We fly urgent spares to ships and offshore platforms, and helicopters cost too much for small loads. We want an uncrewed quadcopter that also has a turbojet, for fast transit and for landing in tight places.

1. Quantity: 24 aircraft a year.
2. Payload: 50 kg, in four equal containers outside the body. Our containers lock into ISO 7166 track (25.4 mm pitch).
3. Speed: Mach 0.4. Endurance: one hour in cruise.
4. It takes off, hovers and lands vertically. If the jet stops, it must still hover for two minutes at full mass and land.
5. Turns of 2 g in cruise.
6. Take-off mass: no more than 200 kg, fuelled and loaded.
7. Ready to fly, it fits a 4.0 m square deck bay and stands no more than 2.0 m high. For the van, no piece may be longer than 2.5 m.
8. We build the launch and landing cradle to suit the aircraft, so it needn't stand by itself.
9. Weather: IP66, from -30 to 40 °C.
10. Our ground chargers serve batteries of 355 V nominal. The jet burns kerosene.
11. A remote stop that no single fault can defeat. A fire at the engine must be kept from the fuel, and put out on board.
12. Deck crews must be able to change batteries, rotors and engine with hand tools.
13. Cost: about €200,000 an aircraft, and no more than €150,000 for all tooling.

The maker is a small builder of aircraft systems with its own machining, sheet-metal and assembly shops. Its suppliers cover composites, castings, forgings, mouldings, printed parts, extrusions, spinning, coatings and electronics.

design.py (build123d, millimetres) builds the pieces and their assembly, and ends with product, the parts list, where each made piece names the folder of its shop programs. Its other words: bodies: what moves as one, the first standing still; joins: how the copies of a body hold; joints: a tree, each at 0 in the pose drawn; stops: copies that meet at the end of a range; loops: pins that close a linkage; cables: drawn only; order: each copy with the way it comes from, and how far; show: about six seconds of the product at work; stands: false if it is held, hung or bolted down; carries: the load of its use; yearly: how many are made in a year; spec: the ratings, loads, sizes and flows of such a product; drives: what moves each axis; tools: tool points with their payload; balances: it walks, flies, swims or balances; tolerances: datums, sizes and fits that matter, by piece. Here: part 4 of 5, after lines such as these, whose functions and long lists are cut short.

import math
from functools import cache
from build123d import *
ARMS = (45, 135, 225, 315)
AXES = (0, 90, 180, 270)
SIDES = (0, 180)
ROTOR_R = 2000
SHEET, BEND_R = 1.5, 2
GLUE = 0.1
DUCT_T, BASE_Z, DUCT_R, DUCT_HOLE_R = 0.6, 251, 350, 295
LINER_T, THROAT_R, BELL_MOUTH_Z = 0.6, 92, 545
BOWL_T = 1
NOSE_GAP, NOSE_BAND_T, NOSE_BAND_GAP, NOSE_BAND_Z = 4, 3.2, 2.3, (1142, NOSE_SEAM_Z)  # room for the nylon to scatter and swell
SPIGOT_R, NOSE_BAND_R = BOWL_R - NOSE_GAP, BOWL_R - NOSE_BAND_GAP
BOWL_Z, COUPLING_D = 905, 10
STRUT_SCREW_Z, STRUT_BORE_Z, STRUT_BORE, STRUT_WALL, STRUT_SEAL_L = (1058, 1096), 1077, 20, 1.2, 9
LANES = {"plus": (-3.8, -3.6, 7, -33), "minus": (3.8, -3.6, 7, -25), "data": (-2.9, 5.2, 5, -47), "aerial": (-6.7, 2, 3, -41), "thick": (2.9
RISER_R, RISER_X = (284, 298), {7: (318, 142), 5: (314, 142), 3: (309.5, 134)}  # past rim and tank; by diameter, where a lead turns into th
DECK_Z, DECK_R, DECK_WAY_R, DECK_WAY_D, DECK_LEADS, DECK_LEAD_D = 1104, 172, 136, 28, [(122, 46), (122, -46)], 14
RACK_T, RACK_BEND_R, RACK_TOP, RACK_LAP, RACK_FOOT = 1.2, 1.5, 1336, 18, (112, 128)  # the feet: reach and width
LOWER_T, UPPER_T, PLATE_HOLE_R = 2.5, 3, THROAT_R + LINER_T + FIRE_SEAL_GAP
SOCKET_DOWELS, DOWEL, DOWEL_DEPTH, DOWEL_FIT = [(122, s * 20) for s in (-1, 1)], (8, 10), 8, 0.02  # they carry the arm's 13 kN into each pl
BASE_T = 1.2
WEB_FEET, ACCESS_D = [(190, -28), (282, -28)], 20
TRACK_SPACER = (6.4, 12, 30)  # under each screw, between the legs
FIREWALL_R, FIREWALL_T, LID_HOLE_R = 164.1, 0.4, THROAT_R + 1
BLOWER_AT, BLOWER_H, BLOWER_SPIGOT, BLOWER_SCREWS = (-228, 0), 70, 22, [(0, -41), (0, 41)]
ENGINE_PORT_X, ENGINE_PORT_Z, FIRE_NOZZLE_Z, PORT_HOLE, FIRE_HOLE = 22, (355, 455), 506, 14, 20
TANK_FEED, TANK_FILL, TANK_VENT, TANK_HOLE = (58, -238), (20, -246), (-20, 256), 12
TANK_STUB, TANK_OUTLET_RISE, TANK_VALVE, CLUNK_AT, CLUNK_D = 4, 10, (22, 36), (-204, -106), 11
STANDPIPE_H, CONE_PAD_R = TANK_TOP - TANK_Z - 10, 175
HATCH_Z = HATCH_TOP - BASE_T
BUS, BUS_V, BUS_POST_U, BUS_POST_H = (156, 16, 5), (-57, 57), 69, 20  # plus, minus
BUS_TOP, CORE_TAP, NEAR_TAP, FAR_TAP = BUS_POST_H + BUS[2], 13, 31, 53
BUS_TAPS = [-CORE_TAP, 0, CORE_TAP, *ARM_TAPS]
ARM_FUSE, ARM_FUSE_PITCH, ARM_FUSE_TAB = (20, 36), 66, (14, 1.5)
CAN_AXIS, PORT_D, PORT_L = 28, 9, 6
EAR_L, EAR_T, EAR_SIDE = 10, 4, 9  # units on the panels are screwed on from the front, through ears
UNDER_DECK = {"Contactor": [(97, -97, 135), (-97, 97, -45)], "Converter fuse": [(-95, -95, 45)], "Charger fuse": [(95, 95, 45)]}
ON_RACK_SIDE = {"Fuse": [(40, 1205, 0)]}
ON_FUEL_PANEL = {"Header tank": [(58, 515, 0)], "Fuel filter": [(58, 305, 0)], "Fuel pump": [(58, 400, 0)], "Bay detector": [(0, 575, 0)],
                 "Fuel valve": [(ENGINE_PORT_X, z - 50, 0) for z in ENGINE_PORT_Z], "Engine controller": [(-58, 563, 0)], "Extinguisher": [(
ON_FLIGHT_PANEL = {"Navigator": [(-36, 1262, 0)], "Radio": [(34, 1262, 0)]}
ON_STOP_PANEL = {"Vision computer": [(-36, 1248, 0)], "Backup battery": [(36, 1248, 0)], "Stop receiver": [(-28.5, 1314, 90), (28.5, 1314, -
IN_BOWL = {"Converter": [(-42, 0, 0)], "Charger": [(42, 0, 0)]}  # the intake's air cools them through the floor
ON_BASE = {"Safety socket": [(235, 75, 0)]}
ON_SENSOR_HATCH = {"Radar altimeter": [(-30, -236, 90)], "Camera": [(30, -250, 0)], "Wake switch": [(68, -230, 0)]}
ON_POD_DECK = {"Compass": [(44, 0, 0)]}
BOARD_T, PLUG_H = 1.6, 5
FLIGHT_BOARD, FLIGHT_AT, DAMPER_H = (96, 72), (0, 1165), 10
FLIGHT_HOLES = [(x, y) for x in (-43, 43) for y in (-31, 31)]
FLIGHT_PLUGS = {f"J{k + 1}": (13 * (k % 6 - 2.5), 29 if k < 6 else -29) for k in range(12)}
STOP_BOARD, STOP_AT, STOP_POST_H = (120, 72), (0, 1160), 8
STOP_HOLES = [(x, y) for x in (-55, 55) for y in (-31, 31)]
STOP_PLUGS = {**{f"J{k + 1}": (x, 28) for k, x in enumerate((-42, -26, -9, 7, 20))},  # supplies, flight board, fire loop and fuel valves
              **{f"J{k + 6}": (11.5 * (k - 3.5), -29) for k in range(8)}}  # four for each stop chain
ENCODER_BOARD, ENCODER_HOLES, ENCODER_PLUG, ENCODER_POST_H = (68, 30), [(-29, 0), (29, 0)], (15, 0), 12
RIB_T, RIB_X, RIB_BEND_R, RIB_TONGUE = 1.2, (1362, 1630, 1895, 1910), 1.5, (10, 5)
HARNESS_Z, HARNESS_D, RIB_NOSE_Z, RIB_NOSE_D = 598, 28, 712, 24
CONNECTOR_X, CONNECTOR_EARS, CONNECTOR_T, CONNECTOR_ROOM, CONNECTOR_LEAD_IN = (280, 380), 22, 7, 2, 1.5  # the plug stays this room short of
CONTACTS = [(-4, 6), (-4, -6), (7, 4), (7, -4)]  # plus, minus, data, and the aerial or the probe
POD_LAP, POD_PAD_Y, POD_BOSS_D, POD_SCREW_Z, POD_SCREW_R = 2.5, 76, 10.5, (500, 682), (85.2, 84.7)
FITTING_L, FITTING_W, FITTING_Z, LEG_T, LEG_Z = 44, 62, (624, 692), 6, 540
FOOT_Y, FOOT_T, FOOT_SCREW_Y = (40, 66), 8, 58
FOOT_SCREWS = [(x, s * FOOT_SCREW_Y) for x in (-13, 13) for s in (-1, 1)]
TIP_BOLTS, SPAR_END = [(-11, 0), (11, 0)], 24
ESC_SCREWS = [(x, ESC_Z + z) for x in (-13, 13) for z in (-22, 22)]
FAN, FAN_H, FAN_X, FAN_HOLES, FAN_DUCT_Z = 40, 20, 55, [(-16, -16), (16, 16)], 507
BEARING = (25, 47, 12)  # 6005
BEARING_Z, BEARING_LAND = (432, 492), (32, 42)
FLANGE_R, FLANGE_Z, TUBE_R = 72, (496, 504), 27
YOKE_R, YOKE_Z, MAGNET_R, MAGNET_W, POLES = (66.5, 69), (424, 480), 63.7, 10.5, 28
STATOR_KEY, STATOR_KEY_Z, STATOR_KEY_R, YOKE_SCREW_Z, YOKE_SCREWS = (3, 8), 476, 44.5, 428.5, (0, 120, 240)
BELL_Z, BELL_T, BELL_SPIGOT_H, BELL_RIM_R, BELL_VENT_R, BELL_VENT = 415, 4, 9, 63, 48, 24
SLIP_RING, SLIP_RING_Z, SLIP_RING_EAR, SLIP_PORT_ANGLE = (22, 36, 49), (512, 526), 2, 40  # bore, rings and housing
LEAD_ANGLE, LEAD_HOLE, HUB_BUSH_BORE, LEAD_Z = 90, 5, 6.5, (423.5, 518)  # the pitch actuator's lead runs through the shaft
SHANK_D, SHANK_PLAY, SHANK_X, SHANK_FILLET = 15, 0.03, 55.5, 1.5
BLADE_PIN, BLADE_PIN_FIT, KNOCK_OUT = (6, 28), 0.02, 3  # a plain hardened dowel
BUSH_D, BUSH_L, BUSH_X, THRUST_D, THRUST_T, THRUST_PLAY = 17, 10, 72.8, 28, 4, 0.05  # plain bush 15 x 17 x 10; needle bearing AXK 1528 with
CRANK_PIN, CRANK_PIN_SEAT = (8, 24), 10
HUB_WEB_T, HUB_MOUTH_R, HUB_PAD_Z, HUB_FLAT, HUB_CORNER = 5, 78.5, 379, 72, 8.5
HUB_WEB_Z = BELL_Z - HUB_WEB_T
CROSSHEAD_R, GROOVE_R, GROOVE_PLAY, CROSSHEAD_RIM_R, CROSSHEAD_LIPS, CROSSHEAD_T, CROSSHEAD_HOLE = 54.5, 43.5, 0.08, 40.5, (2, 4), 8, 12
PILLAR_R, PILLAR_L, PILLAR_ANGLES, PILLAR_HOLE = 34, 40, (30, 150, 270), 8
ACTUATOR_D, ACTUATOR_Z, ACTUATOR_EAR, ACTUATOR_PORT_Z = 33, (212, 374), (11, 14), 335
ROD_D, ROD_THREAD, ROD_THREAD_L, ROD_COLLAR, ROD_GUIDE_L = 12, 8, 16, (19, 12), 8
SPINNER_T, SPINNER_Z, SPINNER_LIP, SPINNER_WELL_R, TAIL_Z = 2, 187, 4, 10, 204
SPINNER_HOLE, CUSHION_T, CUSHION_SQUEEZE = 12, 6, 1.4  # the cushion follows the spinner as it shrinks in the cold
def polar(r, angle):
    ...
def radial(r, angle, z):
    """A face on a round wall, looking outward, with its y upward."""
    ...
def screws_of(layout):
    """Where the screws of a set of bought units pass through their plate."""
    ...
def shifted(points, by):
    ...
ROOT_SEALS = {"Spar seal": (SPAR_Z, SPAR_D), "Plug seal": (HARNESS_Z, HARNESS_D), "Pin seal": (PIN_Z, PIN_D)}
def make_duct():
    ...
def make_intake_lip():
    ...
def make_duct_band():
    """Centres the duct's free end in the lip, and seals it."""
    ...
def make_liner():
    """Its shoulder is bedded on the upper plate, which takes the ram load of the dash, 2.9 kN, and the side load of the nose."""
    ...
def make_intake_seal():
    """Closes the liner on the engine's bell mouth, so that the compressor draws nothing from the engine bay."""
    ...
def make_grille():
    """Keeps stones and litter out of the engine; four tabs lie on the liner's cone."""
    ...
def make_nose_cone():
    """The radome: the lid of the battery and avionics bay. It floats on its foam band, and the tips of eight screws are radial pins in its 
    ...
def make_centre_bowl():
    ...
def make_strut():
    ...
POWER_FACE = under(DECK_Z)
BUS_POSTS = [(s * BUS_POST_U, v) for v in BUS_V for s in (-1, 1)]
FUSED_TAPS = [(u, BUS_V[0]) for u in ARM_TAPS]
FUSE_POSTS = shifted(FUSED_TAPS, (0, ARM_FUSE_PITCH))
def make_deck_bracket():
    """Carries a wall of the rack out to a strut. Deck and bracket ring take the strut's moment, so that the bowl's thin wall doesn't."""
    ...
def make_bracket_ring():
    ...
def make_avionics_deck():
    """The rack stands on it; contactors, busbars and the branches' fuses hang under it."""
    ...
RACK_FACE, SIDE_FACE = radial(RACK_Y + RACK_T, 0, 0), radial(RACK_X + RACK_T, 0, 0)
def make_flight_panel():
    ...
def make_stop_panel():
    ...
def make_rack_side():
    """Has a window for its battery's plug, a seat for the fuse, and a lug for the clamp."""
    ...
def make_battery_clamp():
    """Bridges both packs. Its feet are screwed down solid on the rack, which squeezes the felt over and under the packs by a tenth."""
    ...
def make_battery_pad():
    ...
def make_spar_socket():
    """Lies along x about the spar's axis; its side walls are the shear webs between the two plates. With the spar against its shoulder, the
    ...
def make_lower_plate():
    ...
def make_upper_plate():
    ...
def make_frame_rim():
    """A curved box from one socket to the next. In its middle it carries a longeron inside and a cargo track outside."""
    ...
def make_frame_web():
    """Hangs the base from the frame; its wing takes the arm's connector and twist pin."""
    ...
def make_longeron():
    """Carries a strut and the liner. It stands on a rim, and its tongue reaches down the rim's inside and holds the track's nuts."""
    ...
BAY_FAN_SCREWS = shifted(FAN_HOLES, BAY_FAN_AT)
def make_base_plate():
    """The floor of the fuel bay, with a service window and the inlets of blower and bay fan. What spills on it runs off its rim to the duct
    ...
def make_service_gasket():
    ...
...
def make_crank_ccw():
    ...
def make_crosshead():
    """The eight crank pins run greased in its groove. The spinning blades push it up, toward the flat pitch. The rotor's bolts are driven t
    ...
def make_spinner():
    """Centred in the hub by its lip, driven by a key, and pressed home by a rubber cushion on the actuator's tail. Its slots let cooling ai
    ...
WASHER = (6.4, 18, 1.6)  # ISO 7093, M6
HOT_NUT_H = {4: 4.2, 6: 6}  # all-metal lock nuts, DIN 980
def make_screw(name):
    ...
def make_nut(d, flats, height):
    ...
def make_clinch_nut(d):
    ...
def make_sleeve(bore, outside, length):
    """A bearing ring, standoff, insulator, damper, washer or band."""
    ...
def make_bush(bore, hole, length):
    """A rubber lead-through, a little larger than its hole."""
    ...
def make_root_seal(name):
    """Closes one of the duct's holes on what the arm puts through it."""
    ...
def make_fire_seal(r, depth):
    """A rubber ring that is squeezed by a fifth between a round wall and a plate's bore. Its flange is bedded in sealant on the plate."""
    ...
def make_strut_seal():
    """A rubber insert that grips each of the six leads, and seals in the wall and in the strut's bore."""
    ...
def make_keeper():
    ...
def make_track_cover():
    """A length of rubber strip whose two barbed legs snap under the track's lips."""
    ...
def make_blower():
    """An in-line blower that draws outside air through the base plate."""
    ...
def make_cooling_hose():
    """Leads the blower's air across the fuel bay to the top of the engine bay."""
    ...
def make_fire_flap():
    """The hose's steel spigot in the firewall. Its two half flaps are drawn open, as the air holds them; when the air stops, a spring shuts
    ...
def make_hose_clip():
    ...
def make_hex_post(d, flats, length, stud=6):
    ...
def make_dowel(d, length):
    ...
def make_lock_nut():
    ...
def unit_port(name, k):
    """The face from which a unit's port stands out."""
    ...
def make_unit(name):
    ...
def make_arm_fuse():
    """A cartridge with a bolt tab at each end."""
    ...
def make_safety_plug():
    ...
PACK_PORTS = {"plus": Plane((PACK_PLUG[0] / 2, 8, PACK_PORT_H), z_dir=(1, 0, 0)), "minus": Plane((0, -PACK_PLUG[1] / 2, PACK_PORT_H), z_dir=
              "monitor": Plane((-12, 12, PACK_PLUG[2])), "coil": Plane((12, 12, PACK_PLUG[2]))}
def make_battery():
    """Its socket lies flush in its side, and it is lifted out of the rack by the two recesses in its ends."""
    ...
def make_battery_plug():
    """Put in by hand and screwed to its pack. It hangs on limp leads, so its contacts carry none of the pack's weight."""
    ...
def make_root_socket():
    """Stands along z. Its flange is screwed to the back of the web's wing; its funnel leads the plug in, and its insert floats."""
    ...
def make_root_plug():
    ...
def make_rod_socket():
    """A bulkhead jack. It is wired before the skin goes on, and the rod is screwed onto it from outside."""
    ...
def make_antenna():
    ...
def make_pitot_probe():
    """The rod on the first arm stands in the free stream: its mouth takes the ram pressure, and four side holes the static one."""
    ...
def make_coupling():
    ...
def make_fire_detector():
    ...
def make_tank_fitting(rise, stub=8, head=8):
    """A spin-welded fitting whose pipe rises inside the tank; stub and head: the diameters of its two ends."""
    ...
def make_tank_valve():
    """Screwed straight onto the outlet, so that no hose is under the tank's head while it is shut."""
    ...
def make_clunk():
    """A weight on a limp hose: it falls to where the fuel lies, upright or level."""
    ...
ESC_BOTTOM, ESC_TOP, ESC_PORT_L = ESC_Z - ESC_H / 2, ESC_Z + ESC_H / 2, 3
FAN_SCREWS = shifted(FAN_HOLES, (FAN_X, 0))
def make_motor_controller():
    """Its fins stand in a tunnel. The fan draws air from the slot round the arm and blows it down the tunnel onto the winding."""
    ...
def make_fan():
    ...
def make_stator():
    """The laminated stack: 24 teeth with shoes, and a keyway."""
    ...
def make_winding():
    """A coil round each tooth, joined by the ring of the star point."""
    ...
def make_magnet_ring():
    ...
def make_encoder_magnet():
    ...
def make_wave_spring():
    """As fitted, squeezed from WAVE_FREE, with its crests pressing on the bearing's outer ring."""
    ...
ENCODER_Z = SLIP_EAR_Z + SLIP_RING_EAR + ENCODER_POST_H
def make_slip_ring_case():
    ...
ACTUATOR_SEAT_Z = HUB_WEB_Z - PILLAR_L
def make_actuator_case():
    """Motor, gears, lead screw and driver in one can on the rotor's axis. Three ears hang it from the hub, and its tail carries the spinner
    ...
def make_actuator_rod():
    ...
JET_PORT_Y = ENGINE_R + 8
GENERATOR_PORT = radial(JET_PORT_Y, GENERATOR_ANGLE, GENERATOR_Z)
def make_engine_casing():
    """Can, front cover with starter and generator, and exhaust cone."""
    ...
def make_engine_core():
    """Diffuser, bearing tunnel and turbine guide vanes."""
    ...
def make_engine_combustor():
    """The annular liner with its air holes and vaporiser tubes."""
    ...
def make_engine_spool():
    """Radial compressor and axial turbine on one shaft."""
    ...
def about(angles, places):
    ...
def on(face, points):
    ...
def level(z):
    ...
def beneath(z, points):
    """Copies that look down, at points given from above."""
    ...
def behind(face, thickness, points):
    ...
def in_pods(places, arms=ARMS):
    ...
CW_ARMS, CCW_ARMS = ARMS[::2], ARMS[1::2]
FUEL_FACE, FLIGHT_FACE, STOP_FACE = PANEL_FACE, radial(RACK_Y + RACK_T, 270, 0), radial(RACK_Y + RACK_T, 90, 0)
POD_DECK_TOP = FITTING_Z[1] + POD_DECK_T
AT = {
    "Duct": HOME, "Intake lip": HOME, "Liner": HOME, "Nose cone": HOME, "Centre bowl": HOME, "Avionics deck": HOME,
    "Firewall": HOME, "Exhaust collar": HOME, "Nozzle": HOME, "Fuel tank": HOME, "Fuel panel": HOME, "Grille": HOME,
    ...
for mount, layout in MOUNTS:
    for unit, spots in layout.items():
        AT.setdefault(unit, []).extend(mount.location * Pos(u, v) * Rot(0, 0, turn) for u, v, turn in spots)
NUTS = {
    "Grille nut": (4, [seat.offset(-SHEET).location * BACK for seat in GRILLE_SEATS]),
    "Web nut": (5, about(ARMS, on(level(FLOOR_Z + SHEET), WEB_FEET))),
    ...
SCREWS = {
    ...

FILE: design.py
    "Fuse screw": ("ISO7380 M4x8", about(SIDES, on(SIDE_FACE.offset(EAR_T), screws_of(ON_RACK_SIDE)))),
    "Fuel unit screw": ("ISO7380 M4x8", on(FUEL_FACE.offset(EAR_T), screws_of(ON_FUEL_PANEL))),
    "Hatch unit screw": ("ISO7380 M4x8", beneath(HATCH_Z, screws_of(ON_SENSOR_HATCH))),
    "Base unit screw": ("ISO7380 M4x8", beneath(BASE_Z, screws_of(ON_BASE) + shifted(BLOWER_SCREWS, BLOWER_AT))),
    "Bay fan screw": ("ISO7380 M3x25", beneath(BASE_Z, BAY_FAN_SCREWS)),
    "Bowl unit screw": ("ISO7380 M4x8", beneath(BOWL_Z - BOWL_T, screws_of(IN_BOWL))),
    "Rack unit screw": ("ISO7380 M4x8", behind(FLIGHT_FACE, RACK_T, screws_of(ON_FLIGHT_PANEL)) + behind(STOP_FACE, RACK_T, screws_of(ON_STOP_PANEL))),
    "Insulator screw": ("ISO7380 M5x8", behind(POWER_FACE, SHEET, BUS_POSTS + FUSE_POSTS)),
    "Busbar screw": ("ISO7380 M5x12", on(POWER_FACE.offset(BUS_TOP), BUS_POSTS)),
    "Terminal screw": ("ISO7380 M5x6", on(POWER_FACE.offset(BUS_TOP), [(u, v) for v in BUS_V for u in BUS_TAPS if (u, v) not in FUSED_TAPS])),
    "Arm fuse screw": ("ISO7380 M5x8", on(POWER_FACE.offset(BUS_TOP + ARM_FUSE_TAB[1]), FUSED_TAPS + FUSE_POSTS)),
    "Damper screw": ("ISO7380 M3x5", behind(FLIGHT_FACE, RACK_T, shifted(FLIGHT_HOLES, FLIGHT_AT))),
    "Flight board screw": ("ISO7380 M3x5", on(FLIGHT_FACE.offset(DAMPER_H + BOARD_T), shifted(FLIGHT_HOLES, FLIGHT_AT))),
    "Stop board screw": ("ISO7380 M3x6", on(STOP_FACE.offset(STOP_POST_H - RACK_T + BOARD_T), shifted(STOP_HOLES, STOP_AT))),
    "Tip bolt": ("ISO4762 M6x70", in_pods(on(level(POD_DECK_TOP), TIP_BOLTS))),
    "Foot screw": ("ISO4762 M6x16", in_pods(on(level(FLANGE_Z[1] + FOOT_T), FOOT_SCREWS))),
    "Controller screw": ("ISO7380 M4x12", in_pods(on(radial(FITTING_W / 2, -90, 0), ESC_SCREWS))),
    "Compass screw": ("ISO7380 M4x8", in_pods(beneath(FITTING_Z[1], screws_of(ON_POD_DECK)))),
    "Fan screw": ("ISO7380 M3x25", in_pods(on(level(ESC_TOP + FAN_H), FAN_SCREWS))),
    "Encoder screw": ("ISO7380 M3x6", in_pods(on(level(ENCODER_Z + BOARD_T), ENCODER_HOLES))),
    **{name: (f"ISO10642 M4x{length}", in_pods([radial(head - 0.05, a, z).location for a in AXES[1::2]]))
       for name, length, (z, _, head) in zip(("Pod lower screw", "Pod upper screw"), (20, 16), POD_BOSSES)},
    "Bell screw": ("ISO10642 M4x12", in_pods([seat.offset(-0.05).location for seat in BELL_SEATS])),
    "Rotor bolt": ("ISO4762 M6x18", in_pods(beneath(HUB_WEB_Z, FLANGE_BOLTS))),
    "Actuator screw": ("ISO4762 M5x20", in_pods(beneath(ACTUATOR_SEAT_Z - ACTUATOR_EAR[1], PILLARS))),
    "Trim screw": ("ISO4762 M4x8", in_pods(on(level(BELL_Z), TRIM_HOLES[1::4]))),
    "Spinner screw": ("ISO4762 M6x12", in_pods(beneath(TAIL_Z - WASHER[2], [(0, 0)]))),
    "Yoke screw": ("ISO7380 M3x6", in_pods([radial(YOKE_R[1], a, YOKE_SCREW_Z).location for a in YOKE_SCREWS])),
}
AT.update({name: places for name, (_, places) in (NUTS | SCREWS).items()})


def placed(name, piece):
    return [place * piece for place in AT[name]]


def screws(name):
    return placed(name, make_screw(SCREWS[name][0]))


def nuts(name):
    return placed(name, make_clinch_nut(NUTS[name][0]))


def units(name):
    return placed(name, make_unit(name))


if __name__ == "__main__":
    assembly = Compound(children=[
        *placed("Duct", make_duct()),  # Duct
        *placed("Intake lip", make_intake_lip()),  # Intake lip
        *placed("Liner", make_liner()),  # Liner
        *placed("Intake seal", make_intake_seal()),  # Intake seal
        *placed("Grille", make_grille()),  # Grille
        *placed("Nose cone", make_nose_cone()),  # Nose cone
        *placed("Centre bowl", make_centre_bowl()),  # Centre bowl
        *placed("Strut", make_strut()),  # Strut
        *placed("Avionics deck", make_avionics_deck()),  # Avionics deck
        *placed("Deck bracket", make_deck_bracket()),  # Deck bracket
        *placed("Bracket ring", make_bracket_ring()),  # Bracket ring
        *placed("Flight panel", make_flight_panel()),  # Flight panel
        *placed("Stop panel", make_stop_panel()),  # Stop panel
        *placed("Rack side", make_rack_side()),  # Rack side
        *placed("Battery clamp", make_battery_clamp()),  # Battery clamp
        *placed("Battery pad", make_battery_pad()),  # Battery pad
        *placed("Spar socket", make_spar_socket()),  # Spar socket
        *placed("Lower plate", make_lower_plate()),  # Lower plate
        *placed("Upper plate", make_upper_plate()),  # Upper plate
        *placed("Frame web", make_frame_web()),  # Frame web
        *placed("Frame rim", make_frame_rim()),  # Frame rim
        *placed("Longeron", make_longeron()),  # Longeron
        *placed("Base plate", make_base_plate()),  # Base plate
        *placed("Sensor hatch", make_sensor_hatch()),  # Sensor hatch
        *placed("Service gasket", make_service_gasket()),  # Service gasket
        *placed("Cargo track", make_cargo_track()),  # Cargo track
        *placed("Engine rail", make_engine_rail()),  # Engine rail
        *placed("Engine strap", make_engine_strap()),  # Engine strap
        *placed("Firewall", make_firewall()),  # Firewall
        *placed("Firewall lid", make_firewall_lid()),  # Firewall lid
        *placed("Collar ring", make_collar_ring()),  # Collar ring
        *placed("Exhaust collar", make_exhaust_collar()),  # Exhaust collar
        *placed("Nozzle", make_nozzle()),  # Nozzle
        *placed("Fuel tank", make_fuel_tank()),  # Fuel tank
        *placed("Tank pad", make_tank_pad()),  # Tank pad
        *placed("Fuel panel", make_fuel_panel()),  # Fuel panel
        *placed("Busbar", make_busbar()),  # Busbar
        *placed("Flight board", make_flight_board()),  # Flight board
        *placed("Stop board", make_stop_board()),  # Stop board
        *placed("Encoder board", make_encoder_board()),  # Encoder board
        *placed("Spar", make_spar()),  # Spar
        *placed("Spar sleeve", make_spar_sleeve()),  # Spar sleeve
        *placed("Root rib", make_root_rib()),  # Root rib
        *placed("Root core", make_root_core()),  # Root core
        *placed("Arm core", make_arm_core()),  # Arm core
        *placed("Rib", make_rib()),  # Rib
        *placed("Stringer", make_stringer()),  # Stringer
        *placed("Twist pin", make_twist_pin()),  # Twist pin
        *placed("Arm skin", make_arm_skin()),  # Arm skin
        *placed("Root fairing", make_root_fairing()),  # Root fairing
        *placed("Antenna mount", make_antenna_mount()),  # Antenna mount
        *placed("Tip fitting", make_tip_fitting()),  # Tip fitting
        *placed("Pod deck", make_pod_deck()),  # Pod deck
        *placed("Pod shell", make_pod_shell()),  # Pod shell
        *placed("Pod cover", make_pod_cover()),  # Pod cover
        *placed("Motor base", make_motor_base()),  # Motor base
        *placed("Motor shaft", make_motor_shaft()),  # Motor shaft
        *placed("Bearing spacer", make_bearing_spacer()),  # Bearing spacer
        *placed("Motor bell", make_motor_bell()),  # Motor bell
        *placed("Hub", make_hub()),  # Hub
        *placed("Blade CW", make_blade_cw()),  # Blade CW
        *placed("Blade CCW", make_blade_ccw()),  # Blade CCW
        *placed("Crank", make_crank()),  # Crank
        *placed("Crank CCW", make_crank_ccw()),  # Crank CCW
        *placed("Crosshead", make_crosshead()),  # Crosshead
        *placed("Spinner", make_spinner()),  # Spinner
        *placed("Engine casing", make_engine_casing()),  # Engine casing
        *placed("Engine core", make_engine_core()),  # Engine core
        *placed("Engine combustor", make_engine_combustor()),  # Engine combustor
        *placed("Engine spool", make_engine_spool()),  # Engine spool
        *placed("Stator", make_stator()),  # Stator
        *placed("Winding", make_winding()),  # Winding
        *placed("Magnet ring", make_magnet_ring()),  # Magnet ring
        *placed("Encoder magnet", make_encoder_magnet()),  # Encoder magnet
        *placed("Lock nut", make_lock_nut()),  # Lock nut
        *placed("Wave spring", make_wave_spring()),  # Wave spring
        *placed("Slip ring case", make_slip_ring_case()),  # Slip ring case
        *placed("Slip ring", make_sleeve(*SLIP_RING[:2], SLIP_RING_Z[1] - SLIP_RING_Z[0])),  # Slip ring
        *placed("Actuator case", make_actuator_case()),  # Actuator case
        *placed("Actuator rod", make_actuator_rod()),  # Actuator rod
        *placed("Motor controller", make_motor_controller()),  # Motor controller
        *placed("Fan", make_fan()),  # Fan
        *placed("Bay fan", make_fan()),  # Bay fan
        *placed("Blower", make_blower()),  # Blower
        *placed("Cooling hose", make_cooling_hose()),  # Cooling hose
        *placed("Hose clip", make_hose_clip()),  # Hose clip
        *placed("Fire flap", make_fire_flap()),  # Fire flap
        *placed("Arm fuse", make_arm_fuse()),  # Arm fuse
        *placed("Battery", make_battery()),  # Battery
        *placed("Battery plug", make_battery_plug()),  # Battery plug
        *placed("Root socket", make_root_socket()),  # Root socket
        *placed("Root plug", make_root_plug()),  # Root plug
        *placed("Rod socket", make_rod_socket()),  # Rod socket
        *placed("Antenna", make_antenna()),  # Antenna
        *placed("Pitot probe", make_pitot_probe()),  # Pitot probe
        *placed("Fire detector", make_fire_detector()),  # Fire detector
        *placed("Tank valve", make_tank_valve()),  # Tank valve
        *placed("Clunk", make_clunk()),  # Clunk

        *placed("Duct band", make_duct_band()),  # Duct band
        *placed("Safety plug", make_safety_plug()),  # Safety plug
        *placed("Bearing inner", make_sleeve(BEARING[0], BEARING_LAND[0], BEARING[2])),  # Bearing inner
        *placed("Bearing outer", make_sleeve(BEARING_LAND[0] + 0.2, BEARING[1], BEARING[2])),  # Bearing outer
        *placed("Blade bush", make_sleeve(SHANK_D + 0.02, BUSH_D, BUSH_L)),  # Blade bush
        *placed("Thrust bearing", make_sleeve(SHANK_D + 0.05, THRUST_D, THRUST_T)),  # Thrust bearing
        *placed("Crank pin", make_dowel(*CRANK_PIN)),  # Crank pin
        *placed("Blade pin", make_dowel(*BLADE_PIN)),  # Blade pin
        *placed("Pin keeper", make_keeper()),  # Pin keeper
        *placed("Plate dowel", make_dowel(*DOWEL)),  # Plate dowel
        *placed("Foot dowel", make_dowel(4, 14)),  # Foot dowel
        *placed("Pod standoff", make_hex_post(4, 8, POD_PAD_Y - FITTING_W / 2)),  # Pod standoff
        *placed("Encoder post", make_hex_post(3, 5.5, ENCODER_POST_H)),  # Encoder post
        *placed("Pillar", make_hex_post(5, 8, PILLAR_L)),  # Pillar
        *placed("Spinner washer", make_sleeve(*WASHER)),  # Spinner washer
        *placed("Stator key", make_dowel(*STATOR_KEY)),  # Stator key
        *placed("Strut seal", make_strut_seal()),  # Strut seal
        *placed("Spar seal", make_root_seal("Spar seal")),  # Spar seal
        *placed("Plug seal", make_root_seal("Plug seal")),  # Plug seal
        *placed("Pin seal", make_root_seal("Pin seal")),  # Pin seal
        *placed("Firewall seal", make_fire_seal(FIREWALL_R, BASE_T)),  # Firewall seal
        *placed("Throat seal", make_fire_seal(THROAT_R + LINER_T, LOWER_T)),  # Throat seal
        *placed("Track cover", make_track_cover()),  # Track cover
        *placed("Track spacer", make_sleeve(*TRACK_SPACER)),  # Track spacer
        *placed("Access plug", make_bush(0, ACCESS_D, 3)),  # Access plug
        *placed("Deck bush", make_bush(DECK_WAY_D - 4, DECK_WAY_D, SHEET)),  # Deck bush
        *placed("Power bush", make_bush(DECK_LEAD_D - 4, DECK_LEAD_D, SHEET)),  # Power bush
        *placed("Rib bush", make_bush(HARNESS_D - 4, HARNESS_D + 2 * GLUE, RIB_T)),  # Rib bush
        *placed("Spinner cushion", make_sleeve(SPINNER_HOLE, WASHER[1], CUSHION_T)),  # Spinner cushion
        *placed("Nose band", make_sleeve(2 * NOSE_BAND_R, 2 * (NOSE_BAND_R + NOSE_BAND_T), NOSE_BAND_Z[1] - NOSE_BAND_Z[0])),  # Nose band
        *placed("Fill coupling", make_coupling()),  # Fill coupling
        *placed("Vent valve", make_coupling()),  # Vent valve
        *placed("Breather", make_coupling()),  # Breather
        *placed("Fire nozzle", make_coupling()),  # Fire nozzle
        *placed("Rod nut", make_nut(ROD_THREAD, 13, 6.8)),  # Rod nut
        *placed("Bay fan nut", make_nut(3, 5.5, 2.4)),  # Bay fan nut
        *placed("Lead bush", make_bush(LEAD_HOLE, CROSSHEAD_HOLE, CROSSHEAD_T)),  # Lead bush
        *placed("Hub bush", make_bush(HUB_BUSH_BORE, PILLAR_HOLE, HUB_WEB_T + BELL_T)),  # Hub bush
        *placed("Firewall bush", make_bush(6.5, PORT_HOLE, 9)),  # Firewall bush
        *placed("Generator bush", make_bush(5, PORT_HOLE, 4)),  # Generator bush
        *placed("Damper", make_sleeve(3, 8, DAMPER_H)),  # Damper
        *placed("Insulator", make_sleeve(5, 18, BUS_POST_H)),  # Insulator
        *placed("Fuse post", make_sleeve(5, 18, BUS_TOP)),  # Fuse post
        *placed("Board standoff", make_sleeve(3, 4.2, STOP_POST_H)),  # Board standoff
        *placed("Tank outlet", make_tank_fitting(TANK_OUTLET_RISE, stub=COUPLING_D)),  # Tank outlet
        *placed("Tank standpipe", make_tank_fitting(STANDPIPE_H)),  # Tank standpipe
        *placed("Vent standpipe", make_tank_fitting(STANDPIPE_H, head=CLUNK_D)),  # Vent standpipe
        *placed("Strap nut", make_nut(6, 10, HOT_NUT_H[6])),  # Strap nut
        *placed("Nozzle nut", make_nut(4, 7, HOT_NUT_H[4])),  # Nozzle nut
        *placed("Flap nut", make_nut(4, 7, HOT_NUT_H[4])),  # Flap nut
        *placed("Coupling nut", make_nut(COUPLING_D, 16, 5)),  # Coupling nut
        *units("Fuse"),  # Fuse
        *units("Converter fuse"),  # Converter fuse
        *units("Charger fuse"),  # Charger fuse
        *units("Contactor"),  # Contactor
        *units("Converter"),  # Converter
        *units("Charger"),  # Charger
        *units("Backup battery"),  # Backup battery
        *units("Safety socket"),  # Safety socket
        *units("Wake switch"),  # Wake switch
        *units("Stop receiver"),  # Stop receiver
        *units("Radar altimeter"),  # Radar altimeter
        *units("Camera"),  # Camera
        *units("Header tank"),  # Header tank
        *units("Fuel filter"),  # Fuel filter
        *units("Fuel pump"),  # Fuel pump
        *units("Fuel valve"),  # Fuel valve
        *units("Engine controller"),  # Engine controller
        *units("Extinguisher"),  # Extinguisher
        *units("Bay detector"),  # Bay detector
        *units("Navigator"),  # Navigator
        *units("Vision computer"),  # Vision computer
        *units("Radio"),  # Radio
        *units("Compass"),  # Compass
        *nuts("Grille nut"),  # Grille nut
        *nuts("Web nut"),  # Web nut
        *nuts("Track nut"),  # Track nut
        *nuts("Longeron nut"),  # Longeron nut
        *nuts("Panel nut"),  # Panel nut
        *nuts("Hatch nut"),  # Hatch nut
        *nuts("Duct nut"),  # Duct nut
        *nuts("Nose nut"),  # Nose nut
        *nuts("Deck nut"),  # Deck nut
        *nuts("Rack nut"),  # Rack nut
        *nuts("Fuel unit nut"),  # Fuel unit nut
        *screws("Socket top screw"),  # Socket top screw
        *screws("Socket bottom screw"),  # Socket bottom screw
        *screws("Web screw"),  # Web screw
        *screws("Spar bolt"),  # Spar bolt
        *screws("Wing screw"),  # Wing screw
        *screws("Rim top screw"),  # Rim top screw
        *screws("Rim bottom screw"),  # Rim bottom screw
        *screws("Rail screw"),  # Rail screw
        *screws("Strap bolt"),  # Strap bolt
        *screws("Strap screw"),  # Strap screw
        *screws("Firewall screw"),  # Firewall screw
        *screws("Flap screw"),  # Flap screw
        *screws("Collar screw"),  # Collar screw
        *screws("Nozzle screw"),  # Nozzle screw
        *screws("Panel top screw"),  # Panel top screw
        *screws("Base screw"),  # Base screw
        *screws("Longeron screw"),  # Longeron screw
        *screws("Strut outer screw"),  # Strut outer screw
        *screws("Strut inner screw"),  # Strut inner screw
        *screws("Ring screw"),  # Ring screw
        *screws("Deck screw"),  # Deck screw
        *screws("Rack screw"),  # Rack screw
        *screws("Clamp screw"),  # Clamp screw
        *screws("Plug screw"),  # Plug screw
        *screws("Nose screw"),  # Nose screw
        *screws("Grille screw"),  # Grille screw
        *screws("Duct screw"),  # Duct screw
        *screws("Track screw"),  # Track screw
        *screws("Hatch screw"),  # Hatch screw
        *screws("Power unit screw"),  # Power unit screw
        *screws("Fuse screw"),  # Fuse screw
        *screws("Fuel unit screw"),  # Fuel unit screw
        *screws("Hatch unit screw"),  # Hatch unit screw
        *screws("Base unit screw"),  # Base unit screw
        *screws("Bay fan screw"),  # Bay fan screw
        *screws("Bowl unit screw"),  # Bowl unit screw
        *screws("Rack unit screw"),  # Rack unit screw
        *screws("Insulator screw"),  # Insulator screw
        *screws("Busbar screw"),  # Busbar screw
        *screws("Terminal screw"),  # Terminal screw
        *screws("Arm fuse screw"),  # Arm fuse screw
        *screws("Damper screw"),  # Damper screw
        *screws("Flight board screw"),  # Flight board screw
        *screws("Stop board screw"),  # Stop board screw
        *screws("Tip bolt"),  # Tip bolt
        *screws("Foot screw"),  # Foot screw
        *screws("Controller screw"),  # Controller screw
        *screws("Compass screw"),  # Compass screw
        *screws("Fan screw"),  # Fan screw
        *screws("Encoder screw"),  # Encoder screw
        *screws("Pod lower screw"),  # Pod lower screw
        *screws("Pod upper screw"),  # Pod upper screw
        *screws("Bell screw"),  # Bell screw
        *screws("Rotor bolt"),  # Rotor bolt
        *screws("Actuator screw"),  # Actuator screw
        *screws("Trim screw"),  # Trim screw
        *screws("Spinner screw"),  # Spinner screw
        *screws("Yoke screw"),  # Yoke screw
    ])


# ---------------------------------------------------------------- the product

def copies(name, k=0, of=1):
    """The names of a piece's copies, or of the k-th of so many equal shares of them."""
    count = len(AT[name]) // of
    return [f"{name}-{n + 1}" for n in range(k * count, (k + 1) * count)]


def of_arm(k, *names):
    return [copy for name in names for copy in copies(name, k, len(ARMS))]


def place_of(copy):
    name, number = copy.rsplit("-", 1)
    return AT[name][int(number) - 1]


def way_of(place, way=(0, 0, 1)):
    return (place * Pos(*way)).position - place.position


def listed(vector):
    return [round(v, 4) + 0.0 for v in vector]


def blades_of(k):
    return copies("Blade CW" if ARMS[k] in CW_ARMS else "Blade CCW", k // 2, 2)


def cranks_of(k):
    return copies("Crank" if ARMS[k] in CW_ARMS else "Crank CCW", k // 2, 2)


def put(names, way=(0, 0, 1), travel=40):
    return {"put": [names] if isinstance(names, str) else names, "from": listed(way), "travel": travel}


def fit(names, travel=20, way=(0, 0, 1)):
    """Steps that bring copies in along an axis of their own, those that come the same way together."""
    steps = {}
    for copy in copies(names) if isinstance(names, str) else names:
        steps.setdefault(tuple(listed(way_of(place_of(copy), way))), []).append(copy)
    return [put(group, way, travel) for way, group in steps.items()]


def lowered(steps, height):
    """The same steps for copies that first come down into the bowl from above."""
    return [{"put": step["put"], "path": [listed(Vector(step["from"]) * step["travel"]), [0, 0, height]]} for step in steps]


def group(name, *steps):
    return {"group": name, "steps": list(steps)}


def mounted(layout):
    return [copy for name in layout for copy in copies(name)]


DOWNWARD = (0, 0, -1)


def arm_steps(k):
    """Motor, pod and arm are built and wired on the bench; the arm is then plugged in."""
    out, part = Vector(*polar(1, ARMS[k])), lambda *names: of_arm(k, *names)
    outer, inner, posts = part("Bearing outer"), part("Bearing inner"), part("Encoder post")
    return [
        group(f"bell {k}", put(part("Motor bell")), put(part("Magnet ring"), travel=20), *fit(part("Yoke screw")), put(part("Motor shaft"), travel=90), *fit(part("Bell screw"))),
        group(f"wound stator {k}", put(part("Stator", "Winding"))),
        # The bearings are in the base first: they guide the shaft before the magnets reach the stator
        group(f"stator {k}", put(part("Motor base")), put([inner[0], outer[0]], DOWNWARD), put(part("Bearing spacer"), travel=80), put(part("Wave spring")), put([inner[1], outer[1]]),
              *fit(part("Stator key"), 60), put(f"@wound stator {k}", DOWNWARD, 70), *fit(part("Foot dowel") + posts[:2])),
        group(f"controller {k}", put(part("Motor controller")), put(part("Fan")), *fit(part("Fan screw"), 40)),
        group(f"pod {k}", put(f"@stator {k}"), put(f"@bell {k}", DOWNWARD, 120), put(part("Lock nut")), put(part("Slip ring", "Slip ring case")), put(posts[2:]),
              put(part("Encoder magnet")), put(part("Encoder board")), *fit(part("Encoder screw")), put(part("Tip fitting")), *fit(part("Foot screw")),
              put(f"@controller {k}", out, 130), *fit(part("Controller screw")), *fit(part("Pod standoff"))),
        group(f"compass {k}", put(part("Pod deck")), put(part("Compass")), *fit(part("Compass screw"))),
        group(f"arm {k}", put(part("Spar")), put(part("Spar sleeve"), -out, 540), put(part("Arm core"), out, 1520), put(part("Rib"), out, 680), put(part("Antenna mount"), -out, 420),
              put(part("Root core"), -out, 400), put(part("Root rib"), -out, 280), put(part("Stringer"), DOWNWARD), put(part("Twist pin"), -out, 420), put(part("Root plug"), -out, 300),
              *fit(part("Rib bush"), 10), put(part("Rod socket")),
              put(part("Arm skin"), travel=280), put((copies("Pitot probe") + copies("Antenna"))[k]), put(f"@pod {k}", out, 120), put(f"@compass {k}"), *fit(part("Tip bolt"), 130),
              *fit(part("Pod shell"), 100, (0, 1, 0)), *fit(part("Pod cover"), 100, (0, -1, 0)), *fit(part("Pod lower screw", "Pod upper screw"), 30)),
        put(f"@arm {k}", out, 300),
    ]


def rotor_steps(k):
    """The rotor is built and balanced on the bench, with its actuator. It turns both ways, so all its screws and its nut take threadlocker."""
    def part(*names):
        return of_arm(k, *names)
    cranks = list(zip(cranks_of(k), part("Crank pin")))
    return [
        *[group(crank.lower(), put(crank), *fit([pin], 30)) for crank, pin in cranks],
        group(f"spider {k}", put(part("Crosshead")), *fit(part("Lead bush")), *[put(f"@{crank.lower()}", way_of(place_of(pin), DOWNWARD), 30) for crank, pin in cranks]),
        group(f"rotor {k}", put(part("Hub")), *fit(part("Blade bush", "Hub bush")), put(f"@spider {k}", DOWNWARD), put(part("Thrust bearing"), DOWNWARD), *fit(blades_of(k), 40, (1, 0, 0)),
              *fit(part("Blade pin"), 50), *fit(part("Pin keeper"), 30), *fit(part("Pillar"), 50), put(part("Actuator case", "Actuator rod"), DOWNWARD), *fit(part("Actuator screw"), 160),
              put(part("Rod nut"), travel=80), put(part("Trim screw"), travel=60)),
        put(f"@rotor {k}", DOWNWARD, 80), *fit(part("Rotor bolt"), 230), put(part("Spinner"), DOWNWARD, 200),
        put(part("Spinner cushion"), DOWNWARD), *fit(part("Spinner washer"), 40), *fit(part("Spinner screw"), 40),
    ]


TANK_PADS = [copies("Tank pad", k, 3) for k in range(3)]  # under the tank, beside it and above it
ENGINE = ["Engine casing-1", "Engine core-1", "Engine combustor-1", "Engine spool-1"]
FELT_PADS = copies("Battery pad")  # eight on the walls, two on the deck, two between the packs and one under the clamp
RACK = ["Rack side-1", "Stop panel-1", "Rack side-2", "Flight panel-1"]
ORDER = [
    *[group(f"web {k}", put(of_arm(k, "Frame web")), *fit(of_arm(k, "Web nut")), *fit(of_arm(k, "Root socket"), 150, DOWNWARD), *fit(of_arm(k, "Wing screw"))) for k in range(len(ARMS))],
    *[group(f"socket {k}", put(of_arm(k, "Spar socket")), *fit(of_arm(k, "Plate dowel"), way=DOWNWARD)) for k in range(len(ARMS))],
    *[group(f"rim {k}", put(of_arm(k, "Longeron")), *fit(of_arm(k, "Track nut", "Longeron nut")), *fit(of_arm(k, "Frame rim"), 40, (1, 0, 0)), *fit(of_arm(k, "Longeron screw"), 30))
      for k in range(len(AXES))],
    put("Lower plate-1"), *[put(f"@{name} {k}") for name in ("socket", "rim") for k in range(len(ARMS))], *fit("Rim bottom screw"),
    put("Firewall lid-1", DOWNWARD), *fit("Socket bottom screw"), *[put(f"@web {k}", DOWNWARD) for k in range(len(ARMS))],
    *[{"put": of_arm(k, "Web screw"), "path": [[0, 0, -22], listed((*polar(-25, angle), 0)), listed((*polar(110, angle + 90), 0))]} for k, angle in enumerate(ARMS)],
    group("engine", put(ENGINE), *fit("Engine strap", 120, (1, 0, 0)), *fit("Strap bolt", 40), *fit("Strap nut"), *fit("Engine rail", 40, (0, 1, 0)),
          *fit("Strap screw")),
    put("@engine", DOWNWARD, 400), *fit("Rail screw"),     group("firewall", put("Firewall-1"), put("Fire flap-1", (-1, 0, 0), 60), *fit("Flap screw"), {"put": copies("Flap nut"), "path": [[60, 0, 0], [0, 0, 140]]}),
    put("@firewall", DOWNWARD, 530), *fit("Firewall screw"), *fit("Generator bush"),
    group("fuel panel", put("Fuel panel-1"), *fit(copies("Panel nut") + copies("Fuel unit nut")), *fit(mounted(ON_FUEL_PANEL) + ["Fire nozzle-1", "Fire detector-1"], 50),
          *fit(copies("Fuel unit screw") + copies("Coupling nut")[2:4], 70)),
    put("@fuel panel", (0, -1, 0), 200), *fit("Panel top screw"), *fit("Firewall bush", 150),     group("cooling hose", put("Cooling hose-1"), put("Hose clip-2", (1, 0, 0))), put("@cooling hose", (-1, 0, 0), 170), put("Hose clip-1", DOWNWARD),
    group("base", put("Base plate-1"), *fit(copies("Hatch nut") + copies("Duct nut") + ["Fill coupling-1", "Vent valve-1"]), *fit(copies("Coupling nut")[:2]),
          put(["Firewall seal-1", "Blower-1", "Bay fan-1", *mounted(ON_BASE)]), *fit(copies("Base unit screw") + copies("Bay fan screw"), 40), *fit("Bay fan nut")),
    put("@base", DOWNWARD, 250), *fit("Base screw"),
    group("exhaust", put("Exhaust collar-1"), put("Nozzle-1", travel=260), *fit("Nozzle screw"), *fit("Nozzle nut", 120)),
    put("Collar ring-1", DOWNWARD, 100), put("@exhaust", DOWNWARD, 160), *fit("Collar screw"),
    put("Throat seal-1", travel=80), put("Upper plate-1", travel=430), *fit(copies("Socket top screw") + copies("Rim top screw")), *fit(TANK_PADS[0] + TANK_PADS[1]),
    group("tank", put("Fuel tank-1"), {"put": ["Clunk-1"], "path": [listed(Vector(TANK_FEED) - CLUNK_AT), [0, 0, -40]]},
          put(["Tank outlet-1", "Tank standpipe-1", "Vent standpipe-1"], DOWNWARD, 170), put("Tank valve-1", DOWNWARD)),
    put("@tank", travel=500),
    group("grille", put("Grille-1"), *fit("Grille nut")),
    group("liner", put("Liner-1"), put("@grille", travel=400), *fit("Grille screw"), *fit(TANK_PADS[2], 40, DOWNWARD), put("Intake seal-1", DOWNWARD)),
    put("@liner", travel=610),
    # Deck and rack are built and wired on the bench
    *[group(f"rack side {k}", put(f"Rack side-{k + 1}"), *fit(copies("Rack nut", k, 2))) for k in range(len(SIDES))],
    group("stop panel", put("Stop panel-1"), *fit("Board standoff", way=DOWNWARD)),
    group("deck", put("Avionics deck-1"), *fit(copies("Deck nut") + copies("Deck bush") + copies("Power bush")), *fit(mounted(UNDER_DECK) + copies("Insulator") + copies("Fuse post")),
          *fit(copies("Power unit screw") + copies("Insulator screw"), 70), *fit("Busbar"), *fit(copies("Busbar screw") + copies("Terminal screw")), *fit("Arm fuse"), *fit("Arm fuse screw")),
    group("brackets", put("Bracket ring-1"), put(copies("Deck bracket")), *fit("Ring screw")),
    group("centre body", put("Centre bowl-1"), *fit(copies("Nose nut") + ["Breather-1"]), *fit(copies("Coupling nut")[4:]), put(mounted(IN_BOWL), travel=260), *fit("Bowl unit screw"),
          put("@brackets", travel=120), *fit("Strut", 40, (1, 0, 0)), *fit("Strut inner screw", 30), *fit(copies("Strut seal", 1, 2)), put("@deck", travel=120),
          put("@rack side 0", travel=60), put("@rack side 1", travel=60), put("@stop panel", travel=240), put("Flight panel-1", travel=240),
          *[{"put": copies("Deck screw", k, 8) + copies("Deck screw", k + 4, 8) + copies("Rack screw", k, 8), "path": [[0, 0, 60], listed((*polar(90, a), 0))]} for k, a in enumerate(AXES)],
          *lowered(fit(copies("Rack screw", 1, 2), 12), 50),
          *lowered(fit("Damper", 12), 40), *fit("Damper screw", 15), *lowered(fit(["Flight board-1", "Stop board-1"], 12), 40), *lowered(fit(copies("Flight board screw") + copies("Stop board screw")), 40),
          *fit(mounted(ON_FLIGHT_PANEL | ON_STOP_PANEL | ON_RACK_SIDE), 15), *fit(copies("Rack unit screw") + copies("Fuse screw"), 15), *fit(FELT_PADS[:10])),
    put("@centre body", travel=310), *fit("Strut outer screw"), *fit(copies("Strut seal", 0, 2), 30),
    group("duct", put("Duct-1"), put("Duct band-1")), put("@duct", DOWNWARD, 1200), *fit("Duct screw"), put("Intake lip-1"),
    *[group(f"track {k}", put(of_arm(k, "Cargo track")), *fit(of_arm(k, "Track spacer"), 40, DOWNWARD)) for k in range(len(AXES))],
    *[put(f"@track {k}", (*polar(1, a), 0), 60) for k, a in enumerate(AXES)], *fit("Track screw", 70), *fit("Track cover"), *fit([copy for name in ROOT_SEALS for copy in copies(name)]), *fit("Root fairing", 40, (1, 0, 0)),
    *[step for k in range(len(ARMS)) for step in arm_steps(k)], *fit("Spar bolt", 480), *fit("Access plug"),
    group("sensor hatch", put("Sensor hatch-1"), put("Service gasket-1"), *fit(mounted(ON_SENSOR_HATCH)), *fit("Hatch unit screw")),
    put("@sensor hatch", DOWNWARD, 70), *fit("Hatch screw"),
    # The packs slide down between the felts, and are clamped before their plugs go on
    group("second pack", put("Battery-2"), *fit(FELT_PADS[10:12])), put("@second pack", travel=240), put("Battery-1", travel=330),
    group("clamp", put("Battery clamp-1"), *fit(FELT_PADS[12:], 120)), put("@clamp", travel=110), *fit("Clamp screw"), *fit("Battery plug", 30), *fit("Plug screw", 50),
    group("nose", put("Nose cone-1"), put("Nose band-1", DOWNWARD)), put("@nose", travel=330), *fit("Nose screw"), put("Safety plug-1", DOWNWARD),
    *[step for k in range(len(ARMS)) for step in rotor_steps(k)],
]


def joined(how, name, host):
    """Joins each copy of a piece to the copy of its host that it belongs to."""
    hosts = copies(host) if isinstance(host, str) else host
    return [[copy, other, how] for k, other in enumerate(hosts) for copy in copies(name, k, len(hosts))]


JOINS = [
    # Self-clinching nuts and standoffs hold by the sheet that flows into their grooves
    *joined("press", "Grille nut", "Grille"), *joined("press", "Web nut", "Frame web"), *joined("press", "Track nut", "Longeron"), *joined("press", "Longeron nut", "Longeron"),
    *joined("press", "Panel nut", "Fuel panel"), *joined("press", "Hatch nut", "Base plate"), *joined("press", "Duct nut", "Base plate"),
    *joined("press", "Deck nut", "Avionics deck"), *joined("press", "Rack nut", "Rack side"), *joined("press", "Fuel unit nut", "Fuel panel"),
    *joined("press", "Board standoff", "Stop panel"), *joined("press", "Nose nut", "Centre bowl"),
    # The tank's fittings are spin-welded
    *joined("weld", "Tank outlet", "Fuel tank"), *joined("weld", "Tank standpipe", "Fuel tank"), *joined("weld", "Vent standpipe", "Fuel tank"),
    # Rubber, 0.6 over its hole
    *joined("press", "Firewall bush", "Fuel panel"), *joined("press", "Generator bush", "Firewall"), *joined("press", "Strut seal", copies("Strut") * 2),
    *joined("press", "Deck bush", "Avionics deck"), *joined("press", "Power bush", "Avionics deck"), *joined("press", "Access plug", "Base plate"),
    *[join for name in ROOT_SEALS for join in joined("press", name, "Duct")], *joined("press", "Cooling hose", "Fire flap"),
    *joined("press", "Rib bush", "Rib"), *joined("press", "Lead bush", "Crosshead"), *joined("press", "Hub bush", "Hub"),
    *joined("clamp", "Hose clip", "Cooling hose"), *joined("snap", "Track cover", "Cargo track"),
    # Dowels m6 and wrapped bushes in reamed holes
    *joined("press", "Stator key", "Motor base"), *joined("press", "Foot dowel", "Motor base"), *joined("press", "Plate dowel", "Spar socket"),
    *joined("press", "Crank pin", [crank for k in range(len(ARMS)) for crank in cranks_of(k)]), *joined("press", "Blade bush", "Hub"),
    # Retaining compound for 180 C
    *joined("glue", "Stator", "Motor base"), *joined("glue", "Magnet ring", "Motor bell"), *joined("glue", "Encoder magnet", "Motor shaft"), *joined("glue", "Slip ring", "Motor shaft"),
    *[[of_arm(k, "Bearing outer")[0], base, "glue"] for k, base in enumerate(copies("Motor base"))],
    # Structural epoxy
    *joined("glue", "Intake lip", "Liner"), *joined("glue", "Spar sleeve", "Spar"), *joined("glue", "Stringer", "Arm skin"), *joined("glue", "Track spacer", "Cargo track"),
    *[join for name in ("Root rib", "Root core", "Antenna mount", "Arm core", "Rib") for host in ("Spar", "Arm skin") for join in joined("glue", name, host)],
    *joined("glue", "Root plug", "Root rib"), *joined("glue", "Twist pin", "Root rib"), *joined("glue", "Twist pin", "Antenna mount"),
    # Fuel-proof sealant
    *joined("glue", "Liner", "Upper plate"), *joined("glue", "Firewall seal", "Base plate"), *joined("glue", "Throat seal", "Lower plate"),
    # Contact adhesive
    *joined("glue", "Root fairing", "Duct"), *joined("glue", "Duct band", "Duct"), *joined("glue", "Intake seal", "Liner"), *joined("glue", "Nose band", "Nose cone"),
    *joined("glue", "Service gasket", "Sensor hatch"), *joined("glue", "Tank pad", ["Upper plate-1"] * len(ARMS) + copies("Longeron") + ["Liner-1"] * len(ARMS)),
    *joined("glue", "Battery pad", [host for host in (*RACK, "Avionics deck-1", "Battery-2") for _ in range(2)] + ["Battery clamp-1"]),
]


# Supplies and what hangs on them. Batteries, switchgear and boards are in the nose; no fuel comes there, and the leads pass the fuel bay without a joint
#   355 V (403 V charged), 2 x 150 A, both poles insulated from the frame: each battery, through its plug, 150 A fuse and contactor, to the two busbars (16 mm2).
#     A second contactor, in the battery, breaks its minus pole. The engine's generator feeds the busbars with 2 kW through the charger and a 10 A fuse.
#     Each motor controller takes up to 65 A through an 80 A fuse of its own and its root connector (10 mm2), and gives three phases to its winding.
#     It reads its encoder, compass and the winding's thermistor, and makes 24 V, 4 A for its fan and, through the slip ring, its pitch actuator.
#   24 V, 10 A: the converter, behind a 3 A fuse on the busbars, feeds the stop board (J1) and charges the backup battery (J2). Each branch has its own fuse.
#     The stop has two chains and no processor, and they share only the fuel valves' plug (J5). Each runs through a pole of the safety plug (J8; J11) and
#     two relays in series in a stop receiver of its own (J9; J10), which has its own radio link and latches a stop. The first holds both batteries' plus
#     contactors (J6, J13) and feeds the tank's valve; the second holds their minus contactors (J7, J12) and feeds the engine's valves.
#     So one dead receiver, stuck relay or welded contactor doesn't defeat a stop, but a chain that opens by mistake costs both batteries and the jet.
#     The flight board (J3) reads both chains and mirror contacts.
#     The detectors in engine bay and fuel bay (J4) fire the extinguisher into both bays, and latch both supplies of the valves off. A signal core in
#     the valves' lead then has the engine controller stop the blower and the fuel bay's fan.
#     The backup battery also feeds the engine controller, which the wake switch starts. It works starter, igniter, pump, the three valves, the engine bay's blower
#     and the fuel bay's fan, and reads spool speed and exhaust heat.
#   3.3 V, 0.5 A: the flight board's regulator. One CAN bus reaches the four controllers (J2 to J5). The other reaches the engine controller (J6, and through it
#     the altimeter), navigator, computer, radio, air-data probe (J7 to J10) and the two batteries' monitors (J11, J12).
# Leads end in ring lugs or plugs and hoses in ear clamps, the busbars wear boots, and long runs are tied to the webs and longerons

def tip(copy, point, way=(0, 0, 1)):
    return (place_of(copy) * Pos(*point)).position, way_of(place_of(copy), way)


def spout(copy, face, length=PORT_L):
    """The tip of a port that stands out from a face, and the way out of it."""
    return tip(copy, face.offset(length).origin, face.z_dir)


def port(copy, k):
    return spout(copy, unit_port(copy.rsplit("-", 1)[0], k))


def plug(copy, name):
    return tip(copy, (*(FLIGHT_PLUGS if copy == "Flight board-1" else STOP_PLUGS)[name], BOARD_T + PLUG_H))


def cable(d, finish, start, *corners, out=(0, 0), body="frame"):
    """A lead from one port to another round corners of 3.1 diameters' radius; out: how far it first runs straight from each."""
    *corners, end = corners
    radius = 3.1 * d
    stubs = [[point + way * run] if run else [] for (point, way), run in zip((start, end), out)]
    points = [start[0], *stubs[0], *map(Vector, corners), *stubs[1], end[0]]
    ways = [(b - a).normalized() for a, b in zip(points, points[1:])]
    through = [(points[0], ways[0])]
    for corner, before, after in zip(points[1:], ways, ways[1:]):
        reach = radius * math.tan(math.radians(before.get_angle(after)) / 2)
        if reach > 0.05:
            through += [(corner - before * reach, before), (corner + after * reach, after)]
    through.append((points[-1], ways[-1]))
    return {"d": d, "finish": f"{finish} rubber", "through": [[body, listed(p), listed(w)] for p, w in through]}


def turn(angle, *points):
    return [Vector(p).rotate(Axis.Z, angle) for p in points]


def in_arm(k, *points):
    return turn(ARMS[k], *points)


def in_pod(k, *points):
    return in_arm(k, *[Vector(p) + (ROTOR_R, 0, 0) for p in points])


def root(k, contact, side):
    """A contact of an arm's connector, on the body's side (0) or the arm's (1)."""
    y, z = CONTACTS[contact]
    return tuple(in_arm(k, (CONNECTOR_X[side], y, HARNESS_Z + z), (2 * side - 1, 0, 0)))


def terminal(u, v, under_head=0):
    """The head of a screw on a busbar or a fuse's post."""
    return POWER_FACE.from_local_coords((u, v, BUS_TOP + under_head + 2.75)), POWER_FACE.z_dir


def riser(axis, lane, low, top=None, reach=None):
    """From the height low in the fuel bay, between rim and tank, up beside a longeron and in through its strut. It ends above the deck at the height top, or under it at the radius reach."""
    y, z, d, offside = LANES[lane]
    (bend_x, way_x), z = RISER_X[d], STRUT_BORE_Z + z

    def beside(r, height):
        return math.sqrt(r ** 2 - offside ** 2), offside, height
    over = [beside(RISER_R[1], 915), (bend_x, offside, 970), (bend_x, y, 1045)] if lane in ("plus", "minus") else [beside(RISER_R[1], 990), (bend_x, offside, z)]
    end = [(way_x, y, z), (way_x, y, top)] if top else [(reach, y, z)]
    return turn(axis, beside(RISER_R[0], low), beside(RISER_R[0], 692), beside(RISER_R[1], 716), *over, (bend_x, y, z), *end)


def service_loop(end, top, leave):
    """The start of a lead on the hatch, with one turn of slack that lets the hatch down by 150 mm; it goes on upward to the height leave."""
    (x, y, _), size = end[0], 42
    return [end, (x, y, top), (x, y - size, top), (x + 5, y - size, top - size), (x + 5, y, top - size), (x + 5, y, leave)]


FEEDS = {"plus": ("orange", 25, 666), "minus": ("black", 25, 660), "data": ("grey", 14, 673), "aerial": ("grey", 8, 669)}  # colour, straight run from the root socket, and height of the turn upward


def feed(k, lane, *corners, run, **last_turn):
    """A lead from an arm's root socket up the next riser."""
    colour, first_run, low = FEEDS[lane]
    return cable(LANES[lane][2], colour, root(k, list(FEEDS).index(lane), 0), *riser(ARMS[k] + 45, lane, low, **last_turn), *corners, out=(first_run, run))


def pack(k, name):
    return spout(f"Battery plug-{k}", PACK_PORTS[name])


def engine(k):
    x, z = ENGINE_PORTS[k]
    return Vector(x, -JET_PORT_Y, z), Vector(0, -1, 0)


def power_cables():
    for k, angle in enumerate(SIDES, 1):
        yield cable(9, "orange", pack(k, "plus"), port(f"Fuse-{k}", 0), out=(19, 9))
        yield cable(9, "orange", port(f"Fuse-{k}", 1), *turn(angle, (*DECK_LEADS[0], 1113), (*DECK_LEADS[0], 1096), (129, 30, 1016)), port(f"Contactor-{k}", 0), out=(4, 33))
    yield cable(9, "orange", port("Contactor-1", 1), terminal(CORE_TAP, BUS_V[0]), out=(46, 37))
    yield cable(9, "orange", port("Contactor-2", 1), terminal(-CORE_TAP, BUS_V[0]), out=(38, 22))
    yield cable(9, "black", pack(1, "minus"), (122, -46, 1113), (122, -46, 1080), terminal(CORE_TAP, BUS_V[1]), out=(3, 43))
    yield cable(9, "black", pack(2, "minus"), (-122, 46, 1112), (-122, 46, 1080), (-45, -17, 1043), terminal(-CORE_TAP, BUS_V[1]), out=(4, 24))
    yield feed(0, "plus", (4, 55, 1049), terminal(NEAR_TAP, BUS_V[0] + ARM_FUSE_PITCH, ARM_FUSE_TAB[1]), run=21, reach=165)
    yield feed(0, "minus", (-2, 58, 1057), terminal(NEAR_TAP, BUS_V[1]), run=23, reach=145)
    yield feed(1, "plus", (-71, -12, 1049), terminal(-FAR_TAP, BUS_V[0] + ARM_FUSE_PITCH, ARM_FUSE_TAB[1]), run=11, reach=152)
    yield feed(1, "minus", (-97, -7, 1043), terminal(-FAR_TAP, BUS_V[1]), run=18, reach=162)
    yield feed(2, "plus", (-10, -48, 1048), terminal(-NEAR_TAP, BUS_V[0] + ARM_FUSE_PITCH, ARM_FUSE_TAB[1]), run=19, reach=165)
    yield feed(2, "minus", (-2, -109, 1046), terminal(-NEAR_TAP, BUS_V[1]), run=19, reach=162)
    yield feed(3, "plus", terminal(FAR_TAP, BUS_V[0] + ARM_FUSE_PITCH, ARM_FUSE_TAB[1]), run=29, reach=164)
    yield feed(3, "minus", (56, 0, 1043), terminal(FAR_TAP, BUS_V[1]), run=17, reach=147)
    # Converter and charger
    yield cable(4, "orange", terminal(0, BUS_V[0]), port("Converter fuse-1", 0), out=(14, 13))
    yield cable(4, "orange", port("Converter fuse-1", 1), port("Converter-1", 1), out=(6, 6))
    yield cable(4, "black", terminal(0, BUS_V[1]), port("Converter-1", 0), out=(4, 4))
    yield cable(4, "orange", terminal(BUS_POST_U, BUS_V[0]), port("Charger fuse-1", 0), out=(13, 17))
    yield cable(4, "orange", port("Charger fuse-1", 1), port("Charger-1", 1), out=(7, 7))
    yield cable(4, "black", terminal(BUS_POST_U, BUS_V[1]), (67, -59, 1052), port("Charger-1", 0), out=(2, 4))
    yield cable(5, "yellow", spout("Engine casing-1", GENERATOR_PORT, 0), *riser(90, "thick", 679, reach=151), (9, 98, 1069), port("Charger-1", 2), out=(73, 51))
